We need a magnetically levitated turbomolecular vacuum pump for etch and deposition chambers. The tool builders we sell to won't have oil near the wafer or bearings on a service schedule. Their chlorine and fluorine by-products also settle in cold pumps, so the pump's lower body has to be held at 60 to 80 °C. Plan on 400 a year. Parts and labour should stay under €7,000 each; above that we can't match the market.

At the chamber we want at least 1,000 l/s of nitrogen, with whatever guard you need against wafer chips in place. The foreline can rise to 250 Pa and the pump must still work. It should reach full speed within 10 minutes. It sits under the chamber on its own feet: no more than 400 mm from floor to chamber flange, and no more than 45 kg, because two people lift it in. Mains failures happen, and one at full speed must not let the blades or magnets rub.

The neighbours are fixed. The chamber side is ISO-F 200, the foreline KF40, the nitrogen purge a 1/4 inch male face seal, and the plant water Rc1/4: 2 l/min at up to 25 °C and 3 bar. People tug the water hoses, so allow 50 N on each fitting. Our rack controller stays separate. It runs five magnetic axes at up to 3 A a coil and a three-phase motor at up to 600 W, and lets the motor feed the magnets when the mains drops. It plugs into a 37-pin round receptacle, MIL-DTL-5015 shell 28. Heating power is 220 V, switched outside the pump.

**Design reasoning**

**What the chamber asks of the blades**

The flange leaves room for blades about 210 mm across. I use a 105 mm tip radius and a 42 mm hub at the top, an open ring of 291 cm². Nitrogen arrives there at about 11.8 l/s per cm², so 3,400 l/s enters and the pump must keep roughly a third.

Nitrogen molecules move at about 470 m/s, so the blades must run at a comparable speed. At 32,500 rpm the tips do 3,403 rad/s × 0.105 m = 357 m/s. The top row has 16 blades, steep at the root (52°) and flatter at the tip (36°). Eight rotor rows step down to 22° and 6 mm high, trading speed for compression.

**Fitting under 400 mm**

The bearings and motor need a column 141 mm tall. Below the rotor, it would add about 120 mm and put the flange near 480 mm. The rotor is therefore a bell that drops over the column, with 3 mm between them. Floor to flange becomes 25 foot + 36 leg + 76 base + 222 casing = 359 mm.

**One rotor, from one billet**

The skirt is a thin ring at 75.5 mm mean radius, moving at 257 m/s. Its hoop stress is 2,810 × 257² = 185 MPa, and the thicker bell is estimated at 240 MPa. 6061 yields near 275 MPa, which leaves too little, so the rotor is 7075-T6, turned, five-axis milled and nickel plated. It yields near 500 MPa cold but weakens above about 100 °C; its running temperature and creep have still to be worked out.

It centres by an aluminium pilot in a socket of the steel shaft, with 0.01 mm of grip a side. Aluminium expands more than steel, so heat tightens the fit. A steel pilot in an aluminium bore would loosen.

**Holding 250 Pa at the outlet**

At 250 Pa a molecule travels about 0.03 mm between collisions, and blades with 1.5 mm row gaps no longer sort molecules. More blade rows would not help. Below the last row, the smooth skirt drags gas down eight helical grooves over a height of 60 mm, 4.3 mm deep narrowing to 1.3 mm. The cold gap is 0.7 mm. The skirt grows 185/71,700 × 78 = 0.2 mm at speed, and heat takes a little more.

**Stator rows that fit the cost**

Seven stator rows, each split so that it can slide in between rotor rows, make 14 half rings a pump. Milling them all would eat the budget. Six rows are pressed from 5052 sheet with bent-up blades: three shapes, 4,800 halves a year. The sheet grows with blade length, 0.5, 0.8 and 1.0 mm, to bear an inrush of air.

The top row is milled. Its blades are 10 mm high at 35°, so 17.4 mm wide, while the pitch at their root is only 14.5 mm. Flat sheet cannot supply that width.

Turned spacer rings clamp the rims. Their height errors add up, so the stack ends 0.8 mm short of the casing's shoulder and a rubber ring presses it down.

**Floating and landing the shaft**

Two radial magnets have eight poles each, wired as four pairs, with 0.3 mm gaps. At 1.8 A, two 105-turn coils give 0.79 T over 9 × 18 mm poles, about 75 N a pair. Rotor and shaft weigh about 49 N. Two ring magnets pull a thrust disc up and down and lift about 300 N at 3 A.

Eddy currents would heat a shaft that has little to cool it. The motor therefore has pole shoes with 2.5 mm slot mouths and a 1.5 mm gap round its titanium-canned magnet.

Dry ball bearings catch the shaft with 0.12 mm of radial play and 0.15 mm of axial play, against magnet gaps of 0.3 and 0.4 mm. If the shaft tilts fully across the 146 mm bearing span, the rotor's top moves 0.27 mm, inside its 1 mm tip gap. The skirt, between the bearings, moves at most 0.12 mm in its 0.45 mm.

**A warm base that two people can lift**

The base holds 3.25 litres of metal: 8.8 kg in aluminium, 25.7 kg in stainless. Steel would put the pump at 56 kg. Aluminium also spreads heat, so it is 6061, plated against the exhaust. A 300 W mat round the rim warms the base alone by 50 K in about 22 minutes, under a silicone jacket.

For cooling, drilled channels would need plugs and put plant water against aluminium. A bent stainless pipe lies in an open groove instead, bedded in aluminium-filled epoxy. At an estimated 35 W/K, 500 W of motor heat needs a 14 K difference. The water warms 500/(0.033 × 4,186) = 3.6 K.

A 50 N tug on the farther socket acts 52 mm beyond its clamp and bends the pipe to 35 MPa.

**Shell and ports**

The rotor's inertia is about 0.014 kg m², so it stores about 80 kJ. The casing is 304 stainless with a 5 mm wall, chosen over lighter aluminium because it stretches much further before it tears. Eight M8 screws of class 12.9 hold it down. The outlet is a separate turned port. A punched screen with 4 mm holes guards the rotor.

**Making and buying**

At 400 a year, the casing, base, column, spacers, ports and legs are turned, then milled or drilled where needed. The shaft and thrust disc are 420 steel, hardened and ground. The radial magnet, sensor and motor cores are laser-cut laminations, bonded. Radial and sensor teeth are straight, so finished coils slide on; the motor is wound through its slots. Bearings, motor magnet, screw-in sensors, receptacle, heating mat, O-rings, screws and feet are bought.

**Order of assembly**

1. Fit the wound cores into the column along a key rod and pot them; add the housing and touchdown bearings.
2. Shrink the sleeves and collars on the shaft, bond the canned magnet between them, bolt on the rotor, and balance with disc and nut in place. Mark disc and nut and remove them, because the disc cannot pass the column.
3. Screw column and drag stator to the base and lower the shaft in. From below, add the magnets, disc, nut and sensors.
4. Fit the connector, bed the pipe, close the bottom, and fit ports and legs.
5. Stack stators and spacers, lower the casing, wrap heater and jacket, then add screen, shipping cover and caps.

**Check against the brief**

- Nitrogen speed, 1,000 l/s: to be tested. The estimate is about 1,300 l/s bare and 1,040 with the screen, which costs about a fifth. That margin is thin.
- Foreline at 250 Pa: to be tested. The drag stage should hold about 400 Pa without flow.
- Full speed in 10 minutes: 500 W gives 0.147 N·m, and 0.014 × 3,403/0.147 = 324 s before gas drag. Ten minutes need 0.079 N·m, which leaves 0.068 for that drag. Met by calculation if the drag stays below that, which is to be tested.
- Height: met, 359 mm of 400. Mass: met, 39 kg of 45.
- Mains failure: to be tested. By their play, the bearings stop the shaft before blades or magnets touch, but how they bear landings at full speed is unproven.
- Base at 60 to 80 °C: to be tested, evenness included. Cooling suffices on paper: 25 + 4 + 14 = 43 °C at 500 W and full flow. Heating isn't shown until the heat losses are worked out. At 60 °C the full water flow would take over 1,000 W, more than heater and motor give together. The water therefore needs a thermostatic valve outside the pump, which is not part of this design; the buyer must be asked who supplies it.
- Hose tug: met by calculation in the pipe, at 35 MPa, and in its clamp, at about 61 MPa, where 304 yields at 205; the brazed joints are to be tested. Water at 3 bar: met, 0.3 × 3.5/1.5 = 0.7 MPa in the pipe wall.
- Interfaces: met, except that the controller's pin assignment is still to be obtained and matched. ISO-F 200, KF40, face seal, Rc1/4 and the 37-pin receptacle are all to standard. The magnets need 3 A at most, the motor 500 W, and the heating mat runs on 220 V.
- Oil-free, no scheduled bearing service: met in normal running. Touchdown bearings wear only when the shaft lands.
- €7,000: not costed; quotes and labour times are needed first. Pressed stators, the open pipe groove and bought bearings serve it.

I accept two weak spots. Disc and nut come off after balancing, so their marks must be matched and the balance checked after trial refits. The drag gap closes to about 0.45 mm at speed, which leaves little room for deposits; if runs on process gas clog it, the drag stator needs a wider bore. Containment of a burst rotor is unproven until tested, and I do not accept that near people. Before release, a rotor must be burst at full speed in a complete pump bolted up by its chamber flange, and casing wall and screws strengthened until every fragment stays inside and the pump stays put. The model does not have this strengthening yet: it still shows the 5 mm wall and eight M8 screws.

design.py (build123d, millimetres) builds the pieces and their assembly, and ends with product, the parts list, where each made piece names the folder of its shop programs. Its other words: bodies: what moves as one, the first standing still; joins: how the copies of a body hold; joints: a tree, each at 0 in the pose drawn; order: each copy with the way it comes from, and how far; show: about six seconds of the product at work; yearly: how many are made in a year; spec: the ratings, loads, sizes and flows of such a product; harnesses: wires and cables with their ends, holds and runs, cut to length; fills: oil, gas, sand, potting or vacuum in a vessel, not drawn. Part 1 of 2:

FILE: design.py
"""Magnetically levitated turbomolecular pump of the 1,300 l/s class, with a heated base, capped for shipping."""
from itertools import accumulate
from math import atan2, ceil, cos, degrees, radians, sin, sqrt, tan
from types import SimpleNamespace as Sizes

from build123d import *


# Places round the base, in degrees from the connector
FACING = -150
PURGE_AT, OUTLET_AT, WATER_SPREAD = 36, 90, 28
SEAM_AT, PROBE_AT, CORD_AT, MAT_LEAD_AT, EARTH_AT, UNDERSIDE_R = 240, 205, 258, 285, 298, 122

# Screw circles: thread, radius, count, first angle
INLET_HOLES = Sizes(m=10, r=130, n=12, start=15)  # ISO200F
COVER_BOLTS = Sizes(m=10, r=INLET_HOLES.r, n=4, start=75)
CASING_SCREWS = Sizes(m=8, r=127.5, n=8, start=22.5)
LEGS = Sizes(m=12, r=105, n=4, start=45)
OUTLET_SCREWS = Sizes(m=4, r=31.5, n=4, start=45)
CONNECTOR_SCREWS = Sizes(m=3, r=28, n=4, start=45)  # MIL-DTL-5015 shell 28
DRAG_SCREWS = Sizes(m=5, r=98, n=6, start=0)
COLUMN_SCREWS = Sizes(m=6, r=59, n=6, start=20)
ROTOR_SCREWS = Sizes(m=6, r=24, n=6, start=0)
TRIM_HOLES = Sizes(m=5, r=ROTOR_SCREWS.r, n=6, start=30)  # in hub and thrust disc, the two balancing planes
TRIM_SCREWS = Sizes(m=TRIM_HOLES.m, r=TRIM_HOLES.r, n=2, start=TRIM_HOLES.start)  # moved and added to as needed
BOTTOM_SCREWS = Sizes(m=5, r=68, n=6, start=0)
RETAINER_SCREWS = Sizes(m=4, r=37, n=4, start=45)
HOUSING_SCREWS = Sizes(m=4, r=48, n=4, start=45)
YOKE_SCREWS = Sizes(m=4, r=39, n=4, start=45)
CLAMP_SCREWS = Sizes(m=4, r=11, n=2, start=90)
CLEAR = {3: 3.7, 4: 4.5, 5: 5.5, 6: 6.6, 8: 9, 10: 11}
PITCH = {3: 0.5, 4: 0.7, 5: 0.8, 6: 1, 8: 1.25, 10: 1.5, 12: 1.75}
TAPPED = {3: 8, 4: 11, 5: 12, 6: 12, 8: 22, 12: 21}
HEAD = {3: (5.5, 2.5), 4: (7, 3), 5: (8.5, 4), 6: (10, 5), 8: (13, 6), 10: (16, 8)}  # ISO 4762: head, key
SLIP = 0.025  # play a side of a centring spigot

# Outside
FOOT_R, FOOT_H, FOOT_STUD, FOOT_STUD_L, LEG_AF, LEG_H, LEG_STUD = 15, 25, 8, 20, 22, 36, 18
BASE_R, BASE_H, PORT_Z, CONNECTOR_Z = 136, 76, 36, 32
CASING_R, CASING_H, CASING_FOOT, CASING_BLEND = 118, 222, 12, 2
INLET_R, INLET_T, RECESS_R, RECESS_H = 142.5, 16, 106.5, 9  # ISO200F
COVER_R, COVER_T, GASKET_T, GASKET_SET, WASHER_T, NUT_H = 141, 1.5, 1, 0.8, 1.6, 8.4
MAT_T, JACKET_T, JACKET_H, JACKET_DROP = 2, 6, 92, 5
CONNECTOR_WINDOW, PURGE_WINDOW, OUTLET_WINDOW, NOTCH_W, NOTCH_H, NOTCH_CORNER = 52, 26, 71, 22, 18, 9.5
JACKET_MID, JACKET_R = BASE_R + MAT_T + JACKET_T / 2, BASE_R + MAT_T + JACKET_T
SEAM_GAP, MAT_GAP, EYELET_SPREAD, EYELET_D, LACE_D, LACE_Z, LACE_SLOT = 4, 32, 5, 5, 1.5, (14, 38, 62), (28, 4, 1.5)
OUTLET_SEAT, OUTLET_FLANGE_R, OUTLET_FLANGE_T, OUTLET_L = 127, 35, 6, 26
OUTLET_BORE_R, OUTLET_SPIGOT_R, OUTLET_SPIGOT_L = 17.5, 22, 12
PURGE_SEAT, PURGE_COLLAR_R, PURGE_COLLAR_T, PURGE_AF, PURGE_HEX_TOP, PURGE_BORE = 124, 12.9, 9, 17, 14, 4.6
PURGE_LOCK = Sizes(m=6, length=16, r=129)  # a set screw from below bears on the collar, outside the seal
CONNECTOR_SEAT, CONNECTOR_W, CONNECTOR_T, CONNECTOR_R, CONNECTOR_L = 128, 50.8, 3, 22.2, 23
CAP_WALL, CAP_GRIP, CAP_CROWN, CAP_DIP = 1.5, 0.15, 6, 4

# Water: each end of the pipe dips to an elbow
PIPE_D, PIPE_WALL, PIPE_R, PIPE_BEND, PIPE_GRIP, PIPE_TAIL = 10, 1.5, 80, 20, 20, 7
PIPE_BED = 0.25  # of aluminium-filled epoxy between pipe and groove, 35 W/K
PIPE_ENDS = [Sizes(at=OUTLET_AT - WATER_SPREAD, reach=120, dip=63, swivel=15),
             Sizes(at=OUTLET_AT + WATER_SPREAD, reach=126, dip=30, swivel=-26)]
ELBOW_W, ELBOW_L, ELBOW_LAP, ELBOW_SIDE, WATER_BORE, CROSS_BORE, BRAZE_GAP = 14, 19, 5, 12, 6, 5.5, 0.1
SOCKET_AF, SOCKET_L, SOCKET_SPIGOT, SOCKET_LAP = 19, 24, 10, 3.5
PT_D, PT_PITCH, PT_L, PT_BORE_L, PT_CORE, PT_MOUTH, PT_TAPER = 13.16, 1.337, 11, 16, 11.85, 14.5, 1 / 16  # PT1/4 (Rc1/4)
CLAMP_AT, CLAMP_W, CLAMP_L, CLAMP_T = 113, 12, 34, 3

# Inside the base
SPIGOT_H, CHANNEL_R, CHANNEL_Z, WELL_AT, WELL = 12, 92, 53, 79, (24, 32, 9)
WIREWAY_D, PIN_ROOM_D, PIN_ROOM_L, PURGE_WAY_D, PURGE_SEAL_D, PURGE_SEAL_H = 22, 36, 52, 10.25, 18, 1.5
# The leads' spare turn behind the connector: distances from the pump's axis and from the wireway's
SERVICE_LOOP = [(76, 8), (84, 12), (89, 14.5), (91.5, 15.5), (94, 15.5), (96.5, 14.5), (102, 12)]
BOTTOM_R, BOTTOM_T, DISH_H, DISH_WALL, BOTTOM_SEAL_R = 90, 8, 23, 3, 57.5
CONNECTOR_BACK, CONNECTOR_CORNER, PROBE_H, LOCK_WASHER_T = 3, 4, 8, 1.5
CORD_CLIP = Sizes(r=4, t=1.4, w=10, reach=10)
SEAL_W, SEAL_H = 4, 2.3  # groove for a 3 mm cord
CONNECTOR_GROOVE = Sizes(bore=20, r=23.4, h=1.9)

# Blade rows from the outlet up, good for about 1,300 l/s of nitrogen without the screen:
# height, hub radius, count, and the angle and thickness at root and tip
BORE_R, SHROUD_R, RUN_GAP, ROW_GAP, RIM_R, NEST, SPLIT = 113, 106, 1, 1.5, 110, 2, 0.3
STATOR_R, SLIT = RIM_R - 0.1, 1
TIP_R = SHROUD_R - RUN_GAP  # 357 m/s at 32,500 rpm
LOW_ROW = Sizes(h=6, hub=78, n=36, angle=(22, 22), t=(1, 1), blend=0)
MID_ROW = Sizes(h=8, hub=62, n=26, angle=(32, 32), t=(1.5, 0.8), blend=0)
HIGH_ROW = Sizes(h=15, hub=42, n=18, angle=(46, 33), t=(2.3, 0.7), blend=3)
INLET_ROW = Sizes(h=20, hub=HIGH_ROW.hub, n=16, angle=(52, 36), t=(2.6, 0.8), blend=3)
# The longer a pressed stator's blades, the thicker its sheet, so that it bears an inrush of air
LOWER = Sizes(h=4.5, rim=0.5, spoke=2, row=LOW_ROW, n=48, angle=20)
MIDDLE = Sizes(h=6.5, rim=0.8, spoke=2, row=MID_ROW, n=44, angle=30)
UPPER = Sizes(h=10.5, rim=1, spoke=2.5, row=HIGH_ROW, n=32, angle=35)
INLET = Sizes(h=10, rim=10, row=INLET_ROW, n=20, angle=(35, 35), t=(1, 1))
STATORS = [LOWER] * 3 + [MIDDLE] * 2 + [UPPER, INLET]
ROWS = [LOW_ROW] * 4 + [MID_ROW] * 2 + [HIGH_ROW, INLET_ROW]
SKIRT_H, SKIRT_DROP, SKIRT_T, BELL_R, BELL_H, WEB_T, CUP_R, INNER_RING = 57, 8, 5, 55, 126, 16, 32, 3
# The rotor's aluminium pilot sits in a socket of the steel shaft, so that speed and heat tighten it
PILOT_R, PILOT_H, PILOT_GRIP, JACK_THREAD, PLAIN_WASHER_T, ROTOR_WASHER_T, TRIM_L, TRIM_TAPPED = 12, 5, 0.01, 6, 1.6, 0.7, 5, 8
HUB_SEAT_R, HUB_BLEND, BELL_EDGE = 36.5, 4, 5
WEB_Z = BELL_H + PILOT_H
WEB_TOP = WEB_Z + WEB_T
ROW_Z = list(accumulate((r.h + s.h + 2 * ROW_GAP for r, s in zip(ROWS, STATORS)), initial=SKIRT_H))
STATOR_Z = [z + r.h + ROW_GAP for z, r in zip(ROW_Z, ROWS[:-1])]
STACK_H = ROW_Z[-1] + INLET_ROW.h + ROW_GAP
STACK_PLAY, CUSHION_R, CUSHION_H = 0.8, 108, 3.2  # the stack ends short of the casing's shoulder; only its cushion touches
DRAG_H, DRAG_STARTS, DRAG_LEAD, DRAG_LAND, DRAG_ROOTS, DRAG_SCREW_Z, DRAG_SINK_D = 52, 8, 160, 18, (80, 83), 42, 9.5
DRAG_GAP = 0.7  # 0.45 at speed, when the stage holds 4 mbar
SCREEN_R, SCREEN_T, MESH_PITCH, MESH_D, MESH_R = 106.25, 0.5, 4.7, 4, 101
THROAT_R, CLIP_R, CLIP_D, CLIP_ARC, EAR_BEND, EAR_L = 104.5, 106.7, 3, 340, 6, 8

# Spindle
COLUMN_R, COLUMN_FLANGE_R, COLUMN_FLANGE_T, COLUMN_SPIGOT, COLUMN_H = 52, 66, 10, 6, 141
CORE_R, HOLDER_R, CORE_GAP, COIL_PLAY = 44, 40, 12, 0.1  # a coil's sizes include its 0.15 of polyimide slot insulation
KEY_D, KEY_HOLE, KEY_R, KEY_SINK = 2, 2.1, 42, 4  # a rod through cores and spacers lines up their poles
SLEEVE_R, MAGNET_R, STUB_R, SHAFT_THREAD, SHAFT_FLANGE_R, SHAFT_FLANGE_T, FLANGE_TAPPED = 19, 18, 7, 10, 30, 15, 9
LOW_SEAT, MOTOR_SEAT, TOP_SEAT = 13, 13.5, 14  # stepped, so that each ring is tight on its own seat only
SLEEVE_SHRINK, COLLAR_SHRINK, CAN_SHRINK = 0.01, 0.02, 0.025  # a side; they drop on at 140, 150 and 250 C
RADIAL_GAP, RADIAL_PLAY, MAGNET_GAP, TOUCH_GAP, GLUE = 0.3, 0.12, 0.4, 0.15, 0.04
POLE_R = SLEEVE_R + RADIAL_GAP
SENSOR = Sizes(h=4, bore=POLE_R, teeth=8, tooth=9, slot=38, build=3.5, start=22, coil=13)
RADIAL = Sizes(h=18, bore=POLE_R, teeth=8, tooth=9, slot=38, build=5.15, start=24, coil=12.5)  # 130 N a pole pair at 2.4 A
MOTOR = Sizes(h=24, bore=20.5, teeth=6, tooth=10, slot=35.5, build=6, start=22.1, coil=11)  # 0.16 N m at 4.5 A: full speed in 6 minutes
SLOT_MOUTH = 2.5  # between the motor's pole shoes; with the wide gap it keeps the shaft's eddy losses under 3 W
THERMISTOR = Sizes(d=3, length=10, tooth=4, r=30)
MODULES = [SENSOR, RADIAL, MOTOR, RADIAL, SENSOR]
TOP_BEARING, LOW_BEARING = Sizes(bore=20, r=31, h=12), Sizes(bore=10, r=16, h=7)  # 61908 and 61804
RETAINER_R, RETAINER_BORE_R, RETAINER_T = 43, 28, 2.5
HOUSING_H, HOUSING_LIP, GATE_W, GATE_FROM, GATE_CORNER = 18, 3.8, 38, 20, 7
LIP_PLAY = 1.2  # the housing seats on the column; its lip ends short of the stacked cores
YOKE_R, YOKE_BORE_R, YOKE_H, YOKE_GAP, DISC_R = 43, 14, 13, 7, 34  # lifts 300 N at 3 A; the rotor weighs 49 N
AXIAL_IN, AXIAL_OUT, AXIAL_H, COIL_SINK, LEAD_HOLE, BUSH_BORE = 19, 30, 9.5, 0.3, 5, 3
LEAD_R = (AXIAL_IN + AXIAL_OUT) / 2
PLATE_T, SENSOR_L, SENSOR_GAP, SHAFT_NUT_R, SHAFT_NUT_H, SHAFT_NUT_AF, PICKUP_R = 8, 13, 0.5, 12, 10, 19, 10.5
AXIAL_SENSOR, SPEED_SENSOR = Sizes(d=8, pitch=1), Sizes(d=5, pitch=0.5)

# Heights over the floor
BASE_Z = FOOT_H + LEG_H
DECK_Z = BASE_Z + BASE_H
INLET_Z = DECK_Z + CASING_H
COLUMN_Z = BASE_Z + CHANNEL_Z - COLUMN_SPIGOT
CORE_Z = list(accumulate((m.h + CORE_GAP for m in MODULES[:-1]), initial=COLUMN_Z + HOUSING_LIP + LIP_PLAY))
HOUSING_Z = COLUMN_Z - HOUSING_H
THRUST_Z = HOUSING_Z - YOKE_H - YOKE_GAP
PLATE_Z = THRUST_Z - YOKE_H - PLATE_T
SHAFT_Z = THRUST_Z - SHAFT_NUT_H
SENSOR_Z = SHAFT_Z - SENSOR_GAP - SENSOR_L
SLEEVE_H, COLLAR_H = 38, 10
SLEEVE_Z = [CORE_Z[2] - COLLAR_H - SLEEVE_H, CORE_Z[2] + MOTOR.h + COLLAR_H]


def ring(bore, r, h, edge=0):
    return [(bore, 0, edge), (r, 0, edge), (r, h, edge), (bore, h, edge)]


def spacer(stator):
    """It stands on a stator's rim; its lip holds the halves together and nests on the ring below."""
    top, lip, r = stator.h + stator.row.h + 2 * ROW_GAP, 0.3 - NEST, BORE_R - 0.1
    neck, step, play = (CUSHION_R, CUSHION_H, STACK_PLAY) if stator is INLET else (RIM_R, NEST, 0)
    return [(RIM_R + 0.05, lip), (r, lip), (r, top - step), (neck, top - step), (neck, top - play, 0.3), (SHROUD_R, top - play),
            (SHROUD_R, stator.rim), (RIM_R + 0.05, stator.rim)]


# Half sections of the turned pieces: radius, height and, if any, the corner's chamfer
LEDGE_Z = CASING_H - RECESS_H
CLIP_GROOVE = Sizes(r=CLIP_R + CLIP_D / 2, z0=LEDGE_Z + SCREEN_T, z1=LEDGE_Z + SCREEN_T + CLIP_D)
CASING = [(BORE_R, 0, 1.5), (BASE_R, 0, 0.5), (BASE_R, CASING_FOOT, 1), (CASING_R, CASING_FOOT),
          (CASING_R, CASING_H - INLET_T), (INLET_R, CASING_H - INLET_T, 1), (INLET_R, CASING_H, 1),
          (RECESS_R, CASING_H, 0.3), (RECESS_R, CLIP_GROOVE.z1), (CLIP_GROOVE.r, CLIP_GROOVE.z1),
          (CLIP_GROOVE.r, CLIP_GROOVE.z0), (RECESS_R, CLIP_GROOVE.z0), (RECESS_R, LEDGE_Z), (THROAT_R, LEDGE_Z),
          (THROAT_R, STACK_H), (BORE_R, STACK_H)]
BASE_GROOVE = Sizes(r=BORE_R - SEAL_H, z0=BASE_H + 4, z1=BASE_H + 4 + SEAL_W)
BASE = [(COLUMN_R, 0, 0.5), (BASE_R, 0, 0.5), (BASE_R, BASE_H, 0.5), (BORE_R - 0.05, BASE_H),
        (BORE_R - 0.05, BASE_H + SPIGOT_H, 1), (CHANNEL_R, BASE_H + SPIGOT_H, 0.5), (CHANNEL_R, CHANNEL_Z),
        (COLUMN_R, CHANNEL_Z, 0.5)]
BOTTOM = [(0, -DISH_H - DISH_WALL), (COLUMN_R + DISH_WALL, -DISH_H - DISH_WALL, 2), (COLUMN_R + DISH_WALL, -BOTTOM_T),
          (BOTTOM_R, -BOTTOM_T, 0.5), (BOTTOM_R, 0, 0.5), (COLUMN_R, 0, 0.5), (COLUMN_R, -DISH_H, 1), (0, -DISH_H)]
LEG_RELIEF = Sizes(r=4.7, z0=LEG_H, z1=LEG_H + 4)
LEG = [(0, 0), (LEG_AF / 2, 0), (LEG_AF / 2 + 2, 1), (LEG_AF / 2 + 2, LEG_H - 1), (LEG_AF / 2, LEG_H),
       (LEGS.m / 2, LEG_H), (LEGS.m / 2, LEG_H + LEG_STUD, 1.2), (0, LEG_H + LEG_STUD)]
KF_R, KF_RIM, KF_RECESS_R, KF_RECESS_H, KF_NECK_R = 27.5, 3, 20.6, 2.5, 21  # KF40
OUTLET_GROOVE = Sizes(r=OUTLET_SPIGOT_R - 1.9, z0=-8.5, z1=-5)
OUTLET = [(OUTLET_BORE_R, -OUTLET_SPIGOT_L), (OUTLET_SPIGOT_R - 0.05, -OUTLET_SPIGOT_L, 1), (OUTLET_SPIGOT_R - 0.05, 0),
          (OUTLET_FLANGE_R, 0, 0.3), (OUTLET_FLANGE_R, OUTLET_FLANGE_T, 0.3), (KF_NECK_R, OUTLET_FLANGE_T),
          (KF_NECK_R, OUTLET_L - KF_RIM - (KF_R - KF_NECK_R) * tan(radians(15))), (KF_R, OUTLET_L - KF_RIM),
          (KF_R, OUTLET_L, 0.2), (KF_RECESS_R, OUTLET_L), (KF_RECESS_R, OUTLET_L - KF_RECESS_H),
          (OUTLET_BORE_R, OUTLET_L - KF_RECESS_H)]
NIPPLE_D, NIPPLE_PITCH, NIPPLE_L, NOSE_R, NOSE_L, BEAD_R, BEAD_H = 14.29, 1.411, 15.7, 6.1, 4.8, 3.925, 0.4  # 1/4 face seal
PURGE_L, PURGE_THREAD, PURGE_STUD = PURGE_HEX_TOP + NIPPLE_L, 12, 18
NIPPLE_RELIEF, STUD_RELIEF = Sizes(r=6, z0=PURGE_HEX_TOP, z1=PURGE_HEX_TOP + 2.5), Sizes(r=4.7, z0=-3, z1=0)
PURGE = [(PURGE_BORE / 2, -PURGE_STUD), (PURGE_THREAD / 2, -PURGE_STUD, 1), (PURGE_THREAD / 2, 0), (PURGE_COLLAR_R, 0),
         (PURGE_COLLAR_R, PURGE_HEX_TOP), (NIPPLE_D / 2, PURGE_HEX_TOP), (NIPPLE_D / 2, PURGE_L - NOSE_L, 0.8),
         (NOSE_R, PURGE_L - NOSE_L), (NOSE_R, PURGE_L - BEAD_H), (BEAD_R + 0.8, PURGE_L - BEAD_H),
         (BEAD_R + 0.2, PURGE_L), (BEAD_R - 0.2, PURGE_L), (BEAD_R - 0.8, PURGE_L - BEAD_H),
         (PURGE_BORE / 2, PURGE_L - BEAD_H)]
SOCKET = [(0, -SOCKET_LAP), (SOCKET_SPIGOT / 2, -SOCKET_LAP), (SOCKET_SPIGOT / 2, 0), (SOCKET_AF / 2 - 0.5, 0),
          (SOCKET_AF / 2 + 2, 1.5), (SOCKET_AF / 2 + 2, SOCKET_L - 1.5), (SOCKET_AF / 2 - 0.5, SOCKET_L),
          (PT_CORE / 2, SOCKET_L, (PT_MOUTH - PT_CORE) / 2), ((PT_CORE - PT_TAPER * PT_BORE_L) / 2, SOCKET_L - PT_BORE_L),
          (0, SOCKET_L - PT_BORE_L)]
ROTOR_H = ROW_Z[-1] + INLET_ROW.h
ROTOR = [(LOW_ROW.hub - SKIRT_T, -SKIRT_DROP, 0.5), (LOW_ROW.hub, -SKIRT_DROP, 0.5), (LOW_ROW.hub, ROW_Z[3] + LOW_ROW.h),
         (MID_ROW.hub, ROW_Z[3] + LOW_ROW.h), (MID_ROW.hub, ROW_Z[5] + MID_ROW.h), (HIGH_ROW.hub, ROW_Z[5] + MID_ROW.h),
         (HIGH_ROW.hub, ROTOR_H), (CUP_R, ROTOR_H, 1), (CUP_R, WEB_TOP, 2), (0, WEB_TOP), (0, BELL_H),
         (PILOT_R + PILOT_GRIP, BELL_H, 0.5), (PILOT_R + PILOT_GRIP, WEB_Z), (HUB_SEAT_R, WEB_Z),
         (HUB_SEAT_R, BELL_H), (BELL_R, BELL_H, BELL_EDGE), (BELL_R, SKIRT_H + 15), (LOW_ROW.hub - SKIRT_T, SKIRT_H - 5)]
DRAG = [(DRAG_ROOTS[0], -SKIRT_DROP), (CHANNEL_R - 0.05, -SKIRT_DROP, 0.5), (CHANNEL_R - 0.05, SPIGOT_H), (BORE_R - 0.1, SPIGOT_H, 0.5),
        (BORE_R - 0.1, STATOR_Z[0] - NEST), (RIM_R, STATOR_Z[0] - NEST), (RIM_R, STATOR_Z[0], 0.3),
        (SHROUD_R, STATOR_Z[0]), (SHROUD_R, DRAG_H), (DRAG_ROOTS[1], DRAG_H)]
CORES_TOP = CORE_Z[-1] + SENSOR.h - COLUMN_Z
KEY_L = CORES_TOP - HOUSING_LIP - LIP_PLAY + KEY_SINK - 0.5
COLUMN = [(CORE_R, 0, 0.5), (COLUMN_R - SLIP, 0, 0.5), (COLUMN_R - SLIP, COLUMN_SPIGOT), (COLUMN_FLANGE_R, COLUMN_SPIGOT, 0.5),
          (COLUMN_FLANGE_R, COLUMN_SPIGOT + COLUMN_FLANGE_T, 0.5), (COLUMN_R, COLUMN_SPIGOT + COLUMN_FLANGE_T, 1),
          (COLUMN_R, COLUMN_H, 2), (TOP_BEARING.r, COLUMN_H, 0.5), (TOP_BEARING.r, COLUMN_H - TOP_BEARING.h),
          (RETAINER_BORE_R, COLUMN_H - TOP_BEARING.h), (RETAINER_BORE_R, CORES_TOP + 5), (HOLDER_R, CORES_TOP + 5),
          (HOLDER_R, CORES_TOP), (CORE_R, CORES_TOP)]
HOUSING = [(LOW_BEARING.r, 0, 0.3), (COLUMN_R - 0.5, 0, 0.5), (COLUMN_R - 0.5, HOUSING_H), (CORE_R - SLIP, HOUSING_H),
           (CORE_R - SLIP, HOUSING_H + HOUSING_LIP, 0.5), (HOLDER_R, HOUSING_H + HOUSING_LIP), (HOLDER_R, HOUSING_H),
           (YOKE_BORE_R, HOUSING_H), (YOKE_BORE_R, 2 * LOW_BEARING.h), (LOW_BEARING.r, 2 * LOW_BEARING.h)]
# The shaft's steps, from its lower end: thread, disc seat, journal, stop shoulder, three ring seats, journal, flange
SHAFT_STEPS = [(r, z - SHAFT_Z) for r, z in [
    (SHAFT_THREAD / 2, THRUST_Z + 4), (STUB_R - 0.005, HOUSING_Z - TOUCH_GAP),
    (LOW_BEARING.bore - RADIAL_PLAY, HOUSING_Z + 2 * LOW_BEARING.h + TOUCH_GAP), (SHAFT_NUT_R, SLEEVE_Z[0] - 1),
    (LOW_SEAT + SLEEVE_SHRINK, SLEEVE_Z[0] + SLEEVE_H + 0.5), (MOTOR_SEAT + COLLAR_SHRINK, SLEEVE_Z[1] + 0.5),
    (TOP_SEAT + SLEEVE_SHRINK, SLEEVE_Z[1] + SLEEVE_H), (TOP_BEARING.bore - RADIAL_PLAY, DECK_Z + WEB_Z - SHAFT_FLANGE_T),
    (SHAFT_FLANGE_R, DECK_Z + WEB_Z)]]
SHAFT_RELIEF = Sizes(r=3.9, z0=SHAFT_STEPS[0][1] - 3, z1=SHAFT_STEPS[0][1])
SHAFT_L = SHAFT_STEPS[-1][1]
PILOT_FLOOR = SHAFT_L - PILOT_H - 2
SHAFT = [*[corner for (r0, z), (r1, _) in zip([(0, 0), *SHAFT_STEPS], SHAFT_STEPS)
           for corner in ((r0, z, 0.5 * (r1 == SHAFT_FLANGE_R)), (r1, z, 0.5 if r1 - r0 > 1 else 0.2))],
         (SHAFT_FLANGE_R, SHAFT_L, 0.5), (PILOT_R, SHAFT_L, 0.5), (PILOT_R, PILOT_FLOOR, 0.5), (0, PILOT_FLOOR, 0)]
DISC_T, DISC_H = YOKE_GAP - 2 * MAGNET_GAP, YOKE_GAP + YOKE_H - MAGNET_GAP - TOUCH_GAP
DISC = [(STUB_R, 0, 0.3), (DISC_R, 0, 0.3), (DISC_R, DISC_T, 0.3), (SHAFT_NUT_R, DISC_T, 1), (SHAFT_NUT_R, DISC_H, 0.3),
        (STUB_R, DISC_H, 0.5)]
YOKE = ring(YOKE_BORE_R, YOKE_R, YOKE_H, 0.3)
YOKE_SPACER = ring(DISC_R + 1, YOKE_R, YOKE_GAP, 0.3)
CORE_SPACER = ring(HOLDER_R, CORE_R - GLUE, CORE_GAP, 0.3)
COLLAR = ring(MOTOR_SEAT, SLEEVE_R, COLLAR_H, 0.3)
MAGNET = ring(MOTOR_SEAT + 0.05, MAGNET_R, MOTOR.h, 0.3)
MAGNET_CAN = ring(MAGNET_R - CAN_SHRINK, SLEEVE_R, MOTOR.h, 0.3)
LEAD_BUSH = ring(BUSH_BORE / 2, LEAD_HOLE / 2 + 0.1, YOKE_H - AXIAL_H)
SHAFT_NUT = ring(SHAFT_THREAD / 2, SHAFT_NUT_R, SHAFT_NUT_H)


def corners(profile):
    """A half section's points, with its chamfers cut."""
    points = []
    for before, (r, z, *edge), after in zip(profile[-1:] + profile, profile, profile[1:] + profile[:1]):
        here = Vector(r, z)
        points += [here + (Vector(p[:2]) - here).normalized() * edge[0] for p in (before, after)] if any(edge) else [here]
    return [(p.X, p.Y) for p in points]


def section(profile, *grooves):
    with BuildSketch(Plane.XZ) as half:
        Polygon(*corners(profile), align=None)
        for groove in grooves:
            with Locations((groove.r, groove.z0)):
                Rectangle(5, groove.z1 - groove.z0, align=Align.MIN, mode=Mode.SUBTRACT)
    return half.sketch


def circle(screws, z=0):
    return [Rot(0, 0, screws.start + k * 360 / screws.n) * Pos(screws.r, 0, z) for k in range(screws.n)]


def under(screws, z=0):
    return [place * FLIP for place in circle(screws, z)]


def port(angle, r, z=PORT_Z):
    """On the base's side, with z outward and y up."""
    return Rot(0, 0, angle) * Pos(r, 0, z) * Plane.YZ.location


def clear_holes(screws):
    with Locations(*circle(screws)):
        Hole(CLEAR[screws.m] / 2)


def tapped_holes(m, places, depth=None):
    depth = depth or TAPPED[m]
    with Locations(*places):
        CounterBoreHole((m - PITCH[m]) / 2, m / 2, depth, depth + 3 * PITCH[m])


def key_hole(z=0, depth=None):
    with Locations((-KEY_R, 0, z)):
        Hole(KEY_HOLE / 2, depth)


FLIP = Rot(180, 0, 0)
UP = (Align.CENTER, Align.CENTER, Align.MIN)
DOWN = (Align.CENTER, Align.CENTER, Align.MAX)
CONNECTOR_FACE, PURGE_FACE, OUTLET_FACE = port(0, CONNECTOR_SEAT, CONNECTOR_Z), port(PURGE_AT, PURGE_SEAT), port(OUTLET_AT, OUTLET_SEAT)
PROBE_FACE, EARTH_FACE, CORD_FACE = (Rot(0, 0, angle) * Pos(UNDERSIDE_R, 0, 0) * FLIP for angle in (PROBE_AT, EARTH_AT, CORD_AT))
LOCK_FACE = Rot(0, 0, PURGE_AT) * Pos(PURGE_LOCK.r, 0, 0) * FLIP
CLAMP_FACES = [Rot(0, 0, end.at) * Pos(CLAMP_AT, 0, 0) * FLIP for end in PIPE_ENDS]
CLAMP_HOLES = [face * place for face in CLAMP_FACES for place in circle(CLAMP_SCREWS)]
ELBOW_MOUTH = Pos(ELBOW_W / 2, 0, ELBOW_SIDE) * Plane.YZ.location
PIPE_KNEE = sqrt((PIPE_R + PIPE_BEND) ** 2 + PIPE_GRIP ** 2 - PIPE_BEND ** 2)  # where the pipe's radial runs begin
PIPE_LEAD = degrees(atan2(PIPE_BEND, PIPE_KNEE) + atan2(PIPE_GRIP, PIPE_R + PIPE_BEND))


def polar(r, angle, z=0):
    return Vector(r * cos(radians(angle)), r * sin(radians(angle)), z)


def pipe_loop(reaches, z=PIPE_D / 2):
    """The pipe's level part: in at one notch, round the base and out at the other."""
    first, last = (end.at for end in PIPE_ENDS)
    with BuildLine() as loop:
        run = Line(polar(reaches[0], first, z), polar(PIPE_KNEE, first, z))
        start, stop = polar(PIPE_R, first - PIPE_LEAD, z), polar(PIPE_R, last + PIPE_LEAD, z)
        knee = TangentArc(run @ 1, start + polar(PIPE_GRIP, first - PIPE_LEAD + 90), tangent=run % 1)
        Line(knee @ 1, start)
        hoop = ThreePointArc(start, polar(PIPE_R, OUTLET_AT + 180, z), stop)
        run = Line(stop, stop + hoop % 1 * PIPE_GRIP)
        knee = TangentArc(run @ 1, polar(PIPE_KNEE, last, z), tangent=run % 1)
        Line(knee @ 1, polar(reaches[1], last, z))
    return loop.wire()


def pipe_tail(end):
    """Where an end's last bend stops, with z along the pipe."""
    return Rot(0, 0, end.at) * Pos(end.reach, 0, PIPE_D / 2 - PIPE_BEND) * Rot(0, end.dip, 0) * Pos(0, 0, PIPE_BEND) * Rot(0, 90, 0)


def elbow_place(end):
    return pipe_tail(end) * Pos(0, 0, PIPE_TAIL - ELBOW_LAP) * Rot(0, 0, 180 - end.swivel)


def blade(row, root, tip, lean, blend=0):
    """One blade along x; lean is 1 on a stator and -1 on the rotor, which turns clockwise seen from the inlet."""
    low, high = -blend - 1, row.h + blend + 1
    with BuildPart() as part:
        for x, angle, t in zip((root - 3, tip + 1), row.angle, row.t):
            run, land = lean * (high - low) / tan(radians(angle)) / 2, t / sin(radians(angle)) / 2
            with BuildSketch(Plane.YZ.offset(x)):
                Polygon((-run - land, low), (-run + land, low), (run + land, high), (run - land, high), align=None)
        loft(ruled=True)
        if blend:
            Cylinder(row.hub - 0.02, 4 * high, rotation=(0, 0, 180))
            flanks = part.edges().filter_by(lambda edge: root < edge.center().X <= row.hub and edge.length > row.h)
            fillet(flanks.filter_by(GeomType.CIRCLE, reverse=True), blend)
        revolve(Rot(0, 0, -30) * section(ring(row.hub - 0.01 if blend else root, tip, row.h)), revolution_arc=60, mode=Mode.INTERSECT)
    return part.part


def make_turned(profile):
    with BuildPart() as part:
        revolve(section(profile))
    return part.part


def make_bolted(profile, screws):
    with BuildPart() as part:
        revolve(section(profile))
        clear_holes(screws)
    return part.part


def make_casing():
    with BuildPart() as part:
        revolve(section(CASING))
        fillet(part.edges().filter_by(GeomType.CIRCLE).filter_by(lambda edge: abs(edge.radius - CASING_R) < 0.01), CASING_BLEND)
        with Locations(*circle(INLET_HOLES, CASING_H)):
            Hole(CLEAR[INLET_HOLES.m] / 2, INLET_T)
        with Locations(*under(CASING_SCREWS)):
            Hole(CLEAR[CASING_SCREWS.m] / 2, CASING_FOOT)
    return part.part


def make_base():
    with BuildPart() as part:
        revolve(section(BASE, BASE_GROOVE))
        # Exhaust: from the ring channel down a well and out to the port
        with BuildSketch(Plane.XY.offset(PORT_Z)):
            with PolarLocations(WELL_AT, 1, OUTLET_AT):
                RectangleRounded(*WELL)
        extrude(amount=CHANNEL_Z - PORT_Z, mode=Mode.SUBTRACT)
        with Locations(OUTLET_FACE):
            Cylinder(OUTLET_FLANGE_R + 0.25, BASE_R, align=UP, mode=Mode.SUBTRACT)
            CounterBoreHole(OUTLET_BORE_R, OUTLET_SPIGOT_R, OUTLET_SPIGOT_L + 0.5, OUTLET_SEAT - WELL_AT + 5)
            CounterSinkHole(OUTLET_SPIGOT_R, OUTLET_SPIGOT_R + 1, 2, 90)
        with Locations(PURGE_FACE):
            Cylinder(PURGE_WINDOW / 2, BASE_R, align=UP, mode=Mode.SUBTRACT)
            Hole(PURGE_SEAL_D / 2, PURGE_SEAL_H)
            CounterBoreHole(PURGE_WAY_D / 2, PURGE_THREAD / 2, TAPPED[PURGE_THREAD], PURGE_SEAT)
        with Locations(LOCK_FACE):
            Hole(PURGE_LOCK.m / 2, PORT_Z)
        with BuildSketch(CONNECTOR_FACE):
            RectangleRounded(CONNECTOR_WINDOW, CONNECTOR_WINDOW, CONNECTOR_CORNER + 0.5)
        extrude(amount=BASE_R, mode=Mode.SUBTRACT)
        with Locations(CONNECTOR_FACE):
            CounterBoreHole(WIREWAY_D / 2, PIN_ROOM_D / 2, PIN_ROOM_L, CONNECTOR_SEAT)
        with BuildSketch(CONNECTOR_FACE):
            Circle(CONNECTOR_GROOVE.r)
            Circle(CONNECTOR_GROOVE.bore, mode=Mode.SUBTRACT)
        extrude(amount=-CONNECTOR_GROOVE.h, mode=Mode.SUBTRACT)
        # Round-bottomed groove for the pipe
        path = pipe_loop([BASE_R + 2] * 2)
        with BuildSketch(Plane(path @ 0, x_dir=(0, 0, -1), z_dir=path % 0)):
            with Locations((PIPE_D / 2, 0)):
                SlotCenterToCenter(PIPE_D, PIPE_D + 2 * PIPE_BED)
        sweep(path=path, mode=Mode.SUBTRACT)
        for screws, z in (CASING_SCREWS, BASE_H), (DRAG_SCREWS, BASE_H + SPIGOT_H), (COLUMN_SCREWS, CHANNEL_Z):
            tapped_holes(screws.m, circle(screws, z))
        for screws in LEGS, BOTTOM_SCREWS:
            tapped_holes(screws.m, under(screws))
        for screws, face in (OUTLET_SCREWS, OUTLET_FACE), (CONNECTOR_SCREWS, CONNECTOR_FACE):
            tapped_holes(screws.m, [face * place for place in circle(screws)])
        tapped_holes(6, [PROBE_FACE])
        tapped_holes(4, [EARTH_FACE, CORD_FACE, *CLAMP_HOLES])
    return part.part


def make_bottom_cover():
    with BuildPart() as part:
        revolve(section(BOTTOM))
        with BuildSketch():
            Circle(BOTTOM_SEAL_R + SEAL_W / 2)
            Circle(BOTTOM_SEAL_R - SEAL_W / 2, mode=Mode.SUBTRACT)
        extrude(amount=-SEAL_H, mode=Mode.SUBTRACT)
        clear_holes(BOTTOM_SCREWS)
    return part.part


# The heater's cut-outs: angle, height of the middle, width, height, corner radius
WINDOWS = [(0, CONNECTOR_Z, CONNECTOR_WINDOW, CONNECTOR_WINDOW, 2),
           (PURGE_AT, PORT_Z, PURGE_WINDOW, PURGE_WINDOW, PURGE_WINDOW / 2),
           (OUTLET_AT, PORT_Z, OUTLET_WINDOW, OUTLET_WINDOW, OUTLET_WINDOW / 2),
           *[(end.at, -JACKET_DROP, NOTCH_W, 2 * NOTCH_H, NOTCH_CORNER) for end in PIPE_ENDS]]
EYELETS = [(SEAM_AT + side * EYELET_SPREAD, z, EYELET_D, EYELET_D, EYELET_D / 2) for side in (-1, 1) for z in LACE_Z]


def make_band(r, t, z0, z1, open_at, gap, cut_outs):
    """A sheet wrapped round the base, so that its cut-outs widen outward."""
    with BuildPart() as part:
        revolve(Rot(0, 0, open_at + gap / 2) * Pos(0, 0, z0) * section(ring(r, r + t, z1 - z0)), revolution_arc=360 - gap)
        for angle, z, w, h, corner in cut_outs:
            for x in r - 10, r + 10:
                with BuildSketch(port(angle, x, z)):
                    wide = 2 * x * tan(w / (2 * r + t))
                    Ellipse(wide / 2, h / 2) if corner == w / 2 else RectangleRounded(wide, h, corner)
            loft(mode=Mode.SUBTRACT)
    return part.part


def make_heater_jacket():
    return make_band(BASE_R + MAT_T, JACKET_T, -JACKET_DROP, JACKET_H - JACKET_DROP, SEAM_AT, SEAM_GAP, WINDOWS + EYELETS)


def make_heating_mat():
    """Its two ends stop at the outlet, so that no conductor has to pass it."""
    cut_outs = [window for window in WINDOWS if window[0] != OUTLET_AT] + [(SEAM_AT, z, *LACE_SLOT) for z in LACE_Z]
    return make_band(BASE_R, MAT_T, 0, BASE_H, OUTLET_AT, MAT_GAP, [(at, z, w + 2, h + 2, r + 1) for at, z, w, h, r in cut_outs])


def make_lace():
    with BuildSketch() as loop:
        RectangleRounded(JACKET_T + LACE_D, 2 * JACKET_MID * sin(radians(EYELET_SPREAD)) - EYELET_D + LACE_D, LACE_D)
    with BuildPart() as part:
        with BuildSketch(Plane(loop.wire() @ 0, z_dir=loop.wire() % 0)):
            Circle(LACE_D / 2)
        sweep(path=loop.wire())
    return part.part


def make_plate(bore, r, t, screws):
    with BuildPart() as part:
        Cylinder(r, t, align=UP)
        if bore:
            Hole(bore)
        clear_holes(screws)
    return part.part


def make_shipping_cover():
    return make_plate(0, COVER_R, COVER_T, COVER_BOLTS)


def make_cover_gasket():
    return make_plate(RECESS_R, COVER_R, GASKET_T, COVER_BOLTS)


def make_bearing_retainer():
    return make_plate(RETAINER_BORE_R, RETAINER_R, RETAINER_T, RETAINER_SCREWS)


def make_sensor_plate():
    with BuildPart() as part:
        add(make_plate(AXIAL_SENSOR.d / 2, YOKE_R, PLATE_T, YOKE_SCREWS))
        with Locations((PICKUP_R, 0)):
            Hole(SPEED_SENSOR.d / 2)
        with Locations((LEAD_R, 0)):
            Hole(LEAD_HOLE / 2)
    return part.part


def mesh_cells():
    return [p.position for p in HexLocations(MESH_PITCH / 2, 53, 53) if p.position.length < MESH_R]


def make_inlet_screen():
    with BuildPart() as part:
        with BuildSketch():
            Circle(SCREEN_R)
            with Locations(mesh_cells()):
                Circle(MESH_D / 2, mode=Mode.SUBTRACT)
        extrude(amount=SCREEN_T, clean=False)
    return part.part


def make_screen_clip():
    """Its two ears are pinched together to free it."""
    with BuildPart() as part:
        with BuildLine() as path:
            hoop = CenterArc((0, 0), CLIP_R, 0, CLIP_ARC)
            for end, way in (0, -1), (1, 1):
                bend = JernArc(hoop @ end, hoop % end * way, EAR_BEND, 90 * way)
                Line(bend @ 1, bend @ 1 + bend % 1 * EAR_L)
        with BuildSketch(Plane(path.wire() @ 0, z_dir=path.wire() % 0)):
            Circle(CLIP_D / 2)
        sweep(path=path.wire())
    return part.part


def hexagon(af, z0, z1):
    with BuildPart() as part:
        with BuildSketch(Plane.XY.offset(z0)):
            RegularPolygon(af / 2, 6, major_radius=False)
        extrude(amount=z1 - z0)
    return part.part


def make_leg():
    with BuildPart() as part:
        revolve(section(LEG, LEG_RELIEF))
        add(hexagon(LEG_AF, 0, LEG_H + LEG_STUD), mode=Mode.INTERSECT)
        tapped_holes(FOOT_STUD, [FLIP])
    return part.part


def make_outlet_port():
    with BuildPart() as part:
        revolve(section(OUTLET, OUTLET_GROOVE))
        clear_holes(OUTLET_SCREWS)
    return part.part


def make_purge_port():
    with BuildPart() as part:
        revolve(section(PURGE, NIPPLE_RELIEF, STUD_RELIEF))
        with BuildSketch(Plane.XY.offset(PURGE_COLLAR_T)):
            Circle(PURGE_COLLAR_R + 1)
            RegularPolygon(PURGE_AF / 2, 6, major_radius=False, mode=Mode.SUBTRACT)
        extrude(amount=PURGE_L, mode=Mode.SUBTRACT)
    return part.part


def make_cooling_pipe():
    with BuildPart() as part:
        with BuildLine() as path:
            add(pipe_loop([end.reach for end in PIPE_ENDS]))
            for end in PIPE_ENDS:
                bend = TangentArc(polar(end.reach, end.at, PIPE_D / 2), pipe_tail(end).position, tangent=polar(1, end.at))
                Line(bend @ 1, bend @ 1 + bend % 1 * PIPE_TAIL)
        with BuildSketch(Plane(path.wire() @ 0, z_dir=path.wire() % 0)):
            Circle(PIPE_D / 2)
            Circle(PIPE_D / 2 - PIPE_WALL, mode=Mode.SUBTRACT)
        sweep(path=path.wire())
    return part.part


def make_pipe_clamp():
    with BuildPart() as part:
        with BuildSketch():
            SlotOverall(CLAMP_L, CLAMP_W, rotation=90)
        extrude(amount=CLAMP_T)
        clear_holes(CLAMP_SCREWS)
    return part.part


def make_water_elbow():
    with BuildPart() as part:
        Box(ELBOW_W, ELBOW_W, ELBOW_L, align=UP)
        with Locations(FLIP):
            CounterBoreHole(WATER_BORE / 2, (PIPE_D + BRAZE_GAP) / 2, ELBOW_LAP, ELBOW_SIDE + WATER_BORE / 2 + 0.5)
        with Locations(ELBOW_MOUTH):
            CounterBoreHole(CROSS_BORE / 2, (SOCKET_SPIGOT + BRAZE_GAP) / 2, SOCKET_LAP, ELBOW_W / 2)
    return part.part


def make_water_socket():
    with BuildPart() as part:
        revolve(section(SOCKET))
        add(hexagon(SOCKET_AF, -SOCKET_LAP, SOCKET_L), mode=Mode.INTERSECT)
        Hole(CROSS_BORE / 2)
        with Locations((0, 0, SOCKET_L)):
            Cone((PT_D - PT_TAPER * PT_L) / 2, PT_D / 2, PT_L, align=DOWN, mode=Mode.SUBTRACT)
    return part.part


def make_rotor():
    with BuildPart() as part:
        revolve(section(ROTOR))
        wall = part.edges().filter_by(GeomType.CIRCLE).filter_by(lambda edge: abs(edge.radius - HUB_SEAT_R) < 0.01)
        fillet(wall.sort_by(Axis.Z)[-1], HUB_BLEND)
        clear_holes(ROTOR_SCREWS)
        Hole(JACK_THREAD / 2)  # it vents the shaft's socket, and a screw in it lifts the rotor off
        tapped_holes(TRIM_HOLES.m, circle(TRIM_HOLES, WEB_TOP), TRIM_TAPPED)
        for row, z in zip(ROWS, ROW_Z):
            one = blade(row, row.hub - 1, TIP_R, -1, row.blend)
            with Locations((0, 0, z)), PolarLocations(0, row.n):
                add(one)
    return part.part


def make_inlet_stator():
    root, pitch = INLET_ROW.hub + RUN_GAP + INNER_RING, 360 / INLET.n
    one = blade(INLET, root - 1, SHROUD_R + 1, 1)
    with BuildPart() as part:
        revolve(section(ring(root - INNER_RING, root, INLET.h)))
        revolve(section(ring(SHROUD_R, STATOR_R, INLET.h)))
        with PolarLocations(0, INLET.n // 2, pitch / 2, 180):
            add(one)
        split(bisect_by=Plane.XZ.offset(-SPLIT / 2), keep=Keep.BOTTOM)
    return part.part


def louvre(stator, slit=0):
    """A blade in the flat, hanging on a spoke along x; with slit, the cut round it."""
    pitch, edge = 360 / stator.n, stator.spoke / 2 + (0 if slit else 2 * stator.rim)
    radii = stator.row.hub + RUN_GAP + INNER_RING - slit, TIP_R - SLIT + slit
    free = [polar(r, pitch) + polar(edge, pitch - 90) for r in reversed(radii)]
    return [Vector(r, stator.spoke / 2) for r in radii] + free


def make_pressed_stator(stator):
    with BuildPart() as flap:
        with BuildSketch():
            Polygon(*louvre(stator), align=None)
        flat = extrude(amount=stator.rim, mode=Mode.PRIVATE)
        bend = Axis((0, stator.spoke / 2, 2 * stator.rim), (1, 0, 0))
        revolve(flat.faces().sort_by(Axis.Y)[0], bend, stator.angle)
        add(flat.rotate(bend, stator.angle))
    with BuildPart() as part:
        revolve(section(ring(stator.row.hub + RUN_GAP, STATOR_R, stator.rim)))
        split(bisect_by=Plane.XZ.offset(-SPLIT / 2), keep=Keep.BOTTOM)
        with BuildSketch():
            with PolarLocations(0, stator.n // 2, 0, 180):
                Polygon(*louvre(stator, SLIT), align=None)
        extrude(amount=stator.rim, mode=Mode.SUBTRACT)
        with PolarLocations(0, stator.n // 2, 0, 180):
            add(flap.part)
    return part.part


def make_drag_stator():
    root, length = LOW_ROW.hub + DRAG_GAP, DRAG_H + SKIRT_DROP
    with BuildSketch() as land:
        Polygon(*[polar(r, a * DRAG_LAND / 2) for r, a in ((root - 1, -1), (CHANNEL_R - 1, -1), (CHANNEL_R - 1, 1), (root - 1, 1))], align=None)
    rib = Solid.extrude_linear_with_rotation(land.face(), (0, 0, 0), (0, 0, length), 360 * length / DRAG_LEAD)
    with BuildPart() as part:
        revolve(section(DRAG))
        with Locations((0, 0, -SKIRT_DROP)), PolarLocations(0, DRAG_STARTS):
            add(rib)
        Hole(root)
        with Locations(*circle(DRAG_SCREWS, DRAG_H)):
            CounterBoreHole(CLEAR[DRAG_SCREWS.m] / 2, DRAG_SINK_D / 2, DRAG_H - DRAG_SCREW_Z)
    return part.part


def make_column():
    with BuildPart() as part:
        add(make_bolted(COLUMN, COLUMN_SCREWS))
        tapped_holes(RETAINER_SCREWS.m, circle(RETAINER_SCREWS, COLUMN_H))
        tapped_holes(HOUSING_SCREWS.m, under(HOUSING_SCREWS))
    return part.part


def make_bearing_housing():
    with BuildPart() as part:
        add(make_bolted(HOUSING, HOUSING_SCREWS))
        tapped_holes(YOKE_SCREWS.m, under(YOKE_SCREWS))
        key_hole(HOUSING_H + HOUSING_LIP, KEY_SINK + 0.5)
        with BuildSketch():  # the leads leave through this gate
            with Locations((GATE_FROM, 0)):
                RectangleRounded(COLUMN_R, GATE_W, GATE_CORNER, align=(Align.MIN, Align.CENTER))
        extrude(amount=HOUSING_H + HOUSING_LIP, mode=Mode.SUBTRACT)
    return part.part


def make_shaft():
    with BuildPart() as part:
        revolve(section(SHAFT, SHAFT_RELIEF))
        tapped_holes(ROTOR_SCREWS.m, circle(ROTOR_SCREWS, SHAFT_L), FLANGE_TAPPED)  # blind: exhaust gas lies below
    return part.part


def make_thrust_disc():
    with BuildPart() as part:
        revolve(section(DISC))
        with Locations(*circle(TRIM_HOLES)):
            Hole(TRIM_HOLES.m / 2)
    return part.part


def make_shaft_nut():
    with BuildPart() as part:
        revolve(section(SHAFT_NUT))
        Box(3 * SHAFT_NUT_R, SHAFT_NUT_AF, 3 * SHAFT_NUT_H, mode=Mode.INTERSECT)  # the speed sensor counts the flats
    return part.part


def make_axial_yoke():
    with BuildPart() as part:
        add(make_bolted(YOKE, YOKE_SCREWS))
        revolve(section(ring(AXIAL_IN, AXIAL_OUT, AXIAL_H)), mode=Mode.SUBTRACT)
        with Locations((LEAD_R, 0)):
            Hole(LEAD_HOLE / 2)
    return part.part


def make_axial_coil():
    return make_turned(ring(AXIAL_IN + 0.2, AXIAL_OUT - 0.2, AXIAL_H - COIL_SINK))


def make_core(module, stock=0):
    with BuildPart() as part:
        with BuildSketch():
            Circle(CORE_R - GLUE + stock)
            Circle(module.slot, mode=Mode.SUBTRACT)
            with PolarLocations(HOLDER_R / 2, module.teeth):
                Rectangle(HOLDER_R, module.tooth)
            if module is MOTOR:  # pole shoes
                RegularPolygon(module.start - COIL_PLAY, module.teeth, major_radius=False, rotation=180 / module.teeth)
                with PolarLocations(module.start, module.teeth, 180 / module.teeth):
                    Rectangle(module.coil, SLOT_MOUTH, mode=Mode.SUBTRACT)
            Circle(module.bore - stock, mode=Mode.SUBTRACT)
        extrude(amount=module.h)
        key_hole()
    return part.part


def make_core_spacer():
    with BuildPart() as part:
        revolve(section(CORE_SPACER))
        key_hole()
    return part.part


def make_core_key():
    with BuildPart() as part:
        Cylinder(KEY_D / 2, KEY_L, align=UP)
    return part.part


def make_coil(module):
    with BuildPart() as part:
        with BuildSketch():
            RectangleRounded(module.tooth + 2 * module.build, module.h + 2 * module.build, module.build)
            Rectangle(module.tooth + 2 * COIL_PLAY, module.h + 2 * COIL_PLAY, mode=Mode.SUBTRACT)
        extrude(amount=module.coil)
    return part.part


def make_journal_sleeve(seat, stock=0):
    return make_turned(ring(seat - stock, SLEEVE_R + stock, SLEEVE_H))


# Bought parts
def make_screw(m, length):
    head, key = HEAD[m]
    with BuildPart() as part:
        revolve(section([(0, -length), (m / 2, -length, m / 12), (m / 2, 0), (head / 2, 0), (head / 2, m, m / 10), (0, m)]))
        add(hexagon(key, 0.45 * m, m), mode=Mode.SUBTRACT)
    return part.part


def make_set_screw(m, length):
    with BuildPart() as part:
        revolve(section([(0, -length), (m / 2, -length, 0.6), (m / 2, 0), (0, 0)]))
        add(hexagon(m / 2, -0.4 * m, 0), mode=Mode.SUBTRACT)
    return part.part


def make_nut():
    with BuildPart() as part:
        revolve(section(ring(COVER_BOLTS.m / 2, 9.3, NUT_H, 1)))
        add(hexagon(16, 0, NUT_H), mode=Mode.INTERSECT)
    return part.part


def make_o_ring(bore, cord):
    with BuildPart() as part:
        Torus((bore + cord) / 2, cord / 2)
    return part.part


def make_bearing(size):
    return make_turned(ring(size.bore, size.r, size.h, 0.3))


def make_foot():
    with BuildPart() as part:
        Cylinder(FOOT_R, FOOT_H, align=UP)
        fillet(part.edges().sort_by(Axis.Z)[0], 5)
        fillet(part.edges().sort_by(Axis.Z)[-1], 2)
        Cylinder(FOOT_STUD / 2, FOOT_H + FOOT_STUD_L, align=UP)
    return part.part


def make_cap(bore, wall, depth, crown=0):
    """Its top is flat, or rises to a point."""
    r = bore - CAP_GRIP
    with BuildPart() as part:
        with BuildSketch(Plane.XZ) as half:
            Polygon((0, crown), (r, 0), (r, -depth), (r + wall, -depth), (r + wall, wall), (0, crown + wall), align=None)
            fillet(half.vertices().group_by(Axis.X)[-1].sort_by(Axis.Y)[-1], 2 * wall if crown else wall)
        revolve()
    return part.part


def make_outlet_cap():
    """Its middle dips into the port."""
    r = OUTLET_BORE_R - 0.2
    with BuildPart() as part:
        add(make_cap(KF_R, CAP_WALL, 5))
        Cylinder(r, CAP_DIP + 1, align=DOWN)
        revolve(section([(0, -CAP_DIP), (r - 1, -CAP_DIP), (r - 1, 0.7), (KF_RECESS_R + 2, CAP_WALL), (0, CAP_WALL)]), mode=Mode.SUBTRACT)
    return part.part


def make_connector():
    with BuildPart() as part:
        with BuildSketch():
            RectangleRounded(CONNECTOR_W, CONNECTOR_W, CONNECTOR_CORNER)
        extrude(amount=CONNECTOR_T)
        revolve(section(ring(CONNECTOR_R - 2.5, CONNECTOR_R, CONNECTOR_L)))
        Cylinder(PIN_ROOM_D / 2 - 0.2, CONNECTOR_BACK, align=DOWN)
        clear_holes(CONNECTOR_SCREWS)
    return part.part


def make_cord_clip():
    clip = CORD_CLIP
    with BuildPart() as part:
        with BuildSketch(Plane.XZ):
            with Locations((-clip.reach, 0)):
                Rectangle(clip.reach + clip.w / 2, clip.t, align=Align.MIN)
            with Locations((-clip.reach, clip.r)):
                Circle(clip.r)
                Circle(clip.r - clip.t, mode=Mode.SUBTRACT)
        extrude(amount=clip.w / 2, both=True)
        Hole(CLEAR[4] / 2)
    return part.part

def make_probe():
    with BuildPart() as part:
        Cylinder(3, 10, align=DOWN)
        add(hexagon(10, 0, PROBE_H))
    return part.part


def level(z):
    return Rot(0, 0, FACING) * Pos(0, 0, z)


ON_BASE, ON_DECK = level(BASE_Z), level(DECK_Z)
ON_WINDING = Rot(0, 0, 360 * THERMISTOR.tooth / MOTOR.teeth) * Pos(THERMISTOR.r, (MOTOR.tooth + THERMISTOR.d) / 2 + MOTOR.build, CORE_Z[2] + 8)

if __name__ == "__main__":
    def copies(part, places, frame=level(0)):
        return [frame * place * part for place in places]

    def heights(*zs):
        return [Pos(0, 0, z) for z in zs]

    def stages(stator, turns=(0,)):
        return [Pos(0, 0, z) * Rot(0, 0, 90 * k + a) for k, z in enumerate(STATOR_Z) if STATORS[k] is stator for a in turns]

    def slots(module):
        return [Pos(0, 0, z) for m, z in zip(MODULES, CORE_Z) if m is module]

    def teeth(module):
        return [place * port(360 * k / module.teeth, module.start, module.h / 2) for place in slots(module) for k in range(module.teeth)]

    cover_top, flange_back = INLET_Z + GASKET_SET + COVER_T, INLET_Z - INLET_T - WASHER_T
    yokes = [Pos(0, 0, THRUST_Z + YOKE_GAP), Pos(0, 0, THRUST_Z) * FLIP]
    trims = circle(TRIM_SCREWS, DECK_Z + WEB_TOP - 0.5) + under(TRIM_SCREWS, THRUST_Z + (YOKE_GAP - TRIM_L) / 2)
    elbows = [elbow_place(end) for end in PIPE_ENDS]
    outlet, purge, connector = (ON_BASE * face for face in (OUTLET_FACE, PURGE_FACE, CONNECTOR_FACE))
    assembly = Compound(children=[
        ON_BASE * make_base(),  # Base-1
        *copies(make_leg(), circle(LEGS, FOOT_H)),  # Leg
        *copies(make_foot(), circle(LEGS)),  # Foot
        ON_BASE * make_bottom_cover(),  # Bottom cover-1
        level(BASE_Z - SEAL_H / 2) * make_o_ring(112, 3),  # Bottom seal-1
        *copies(make_screw(5, 16), under(BOTTOM_SCREWS, BASE_Z - BOTTOM_T)),  # Bottom screw
        ON_BASE * make_cooling_pipe(),  # Cooling pipe-1
        *copies(make_pipe_clamp(), CLAMP_FACES, ON_BASE),  # Pipe clamp
        *copies(Pos(0, 0, CLAMP_T) * make_screw(4, 10), CLAMP_HOLES, ON_BASE),  # Clamp screw
        *copies(make_water_elbow(), elbows, ON_BASE),  # Water elbow
        *copies(make_water_socket(), [place * ELBOW_MOUTH for place in elbows], ON_BASE),  # Water socket
        outlet * make_outlet_port(),  # Outlet port-1
        outlet * Pos(0, 0, (OUTLET_GROOVE.z0 + OUTLET_GROOVE.z1) / 2) * make_o_ring(40, 2.5),  # Port seal-1
        *copies(make_screw(4, 12), circle(OUTLET_SCREWS, OUTLET_FLANGE_T), outlet),  # Outlet screw
        outlet * Pos(0, 0, OUTLET_L) * make_outlet_cap(),  # Outlet cap-1
        purge * make_purge_port(),  # Purge port-1
        purge * Pos(0, 0, -PURGE_SEAL_H / 2) * make_o_ring(14, 2),  # Purge seal-1
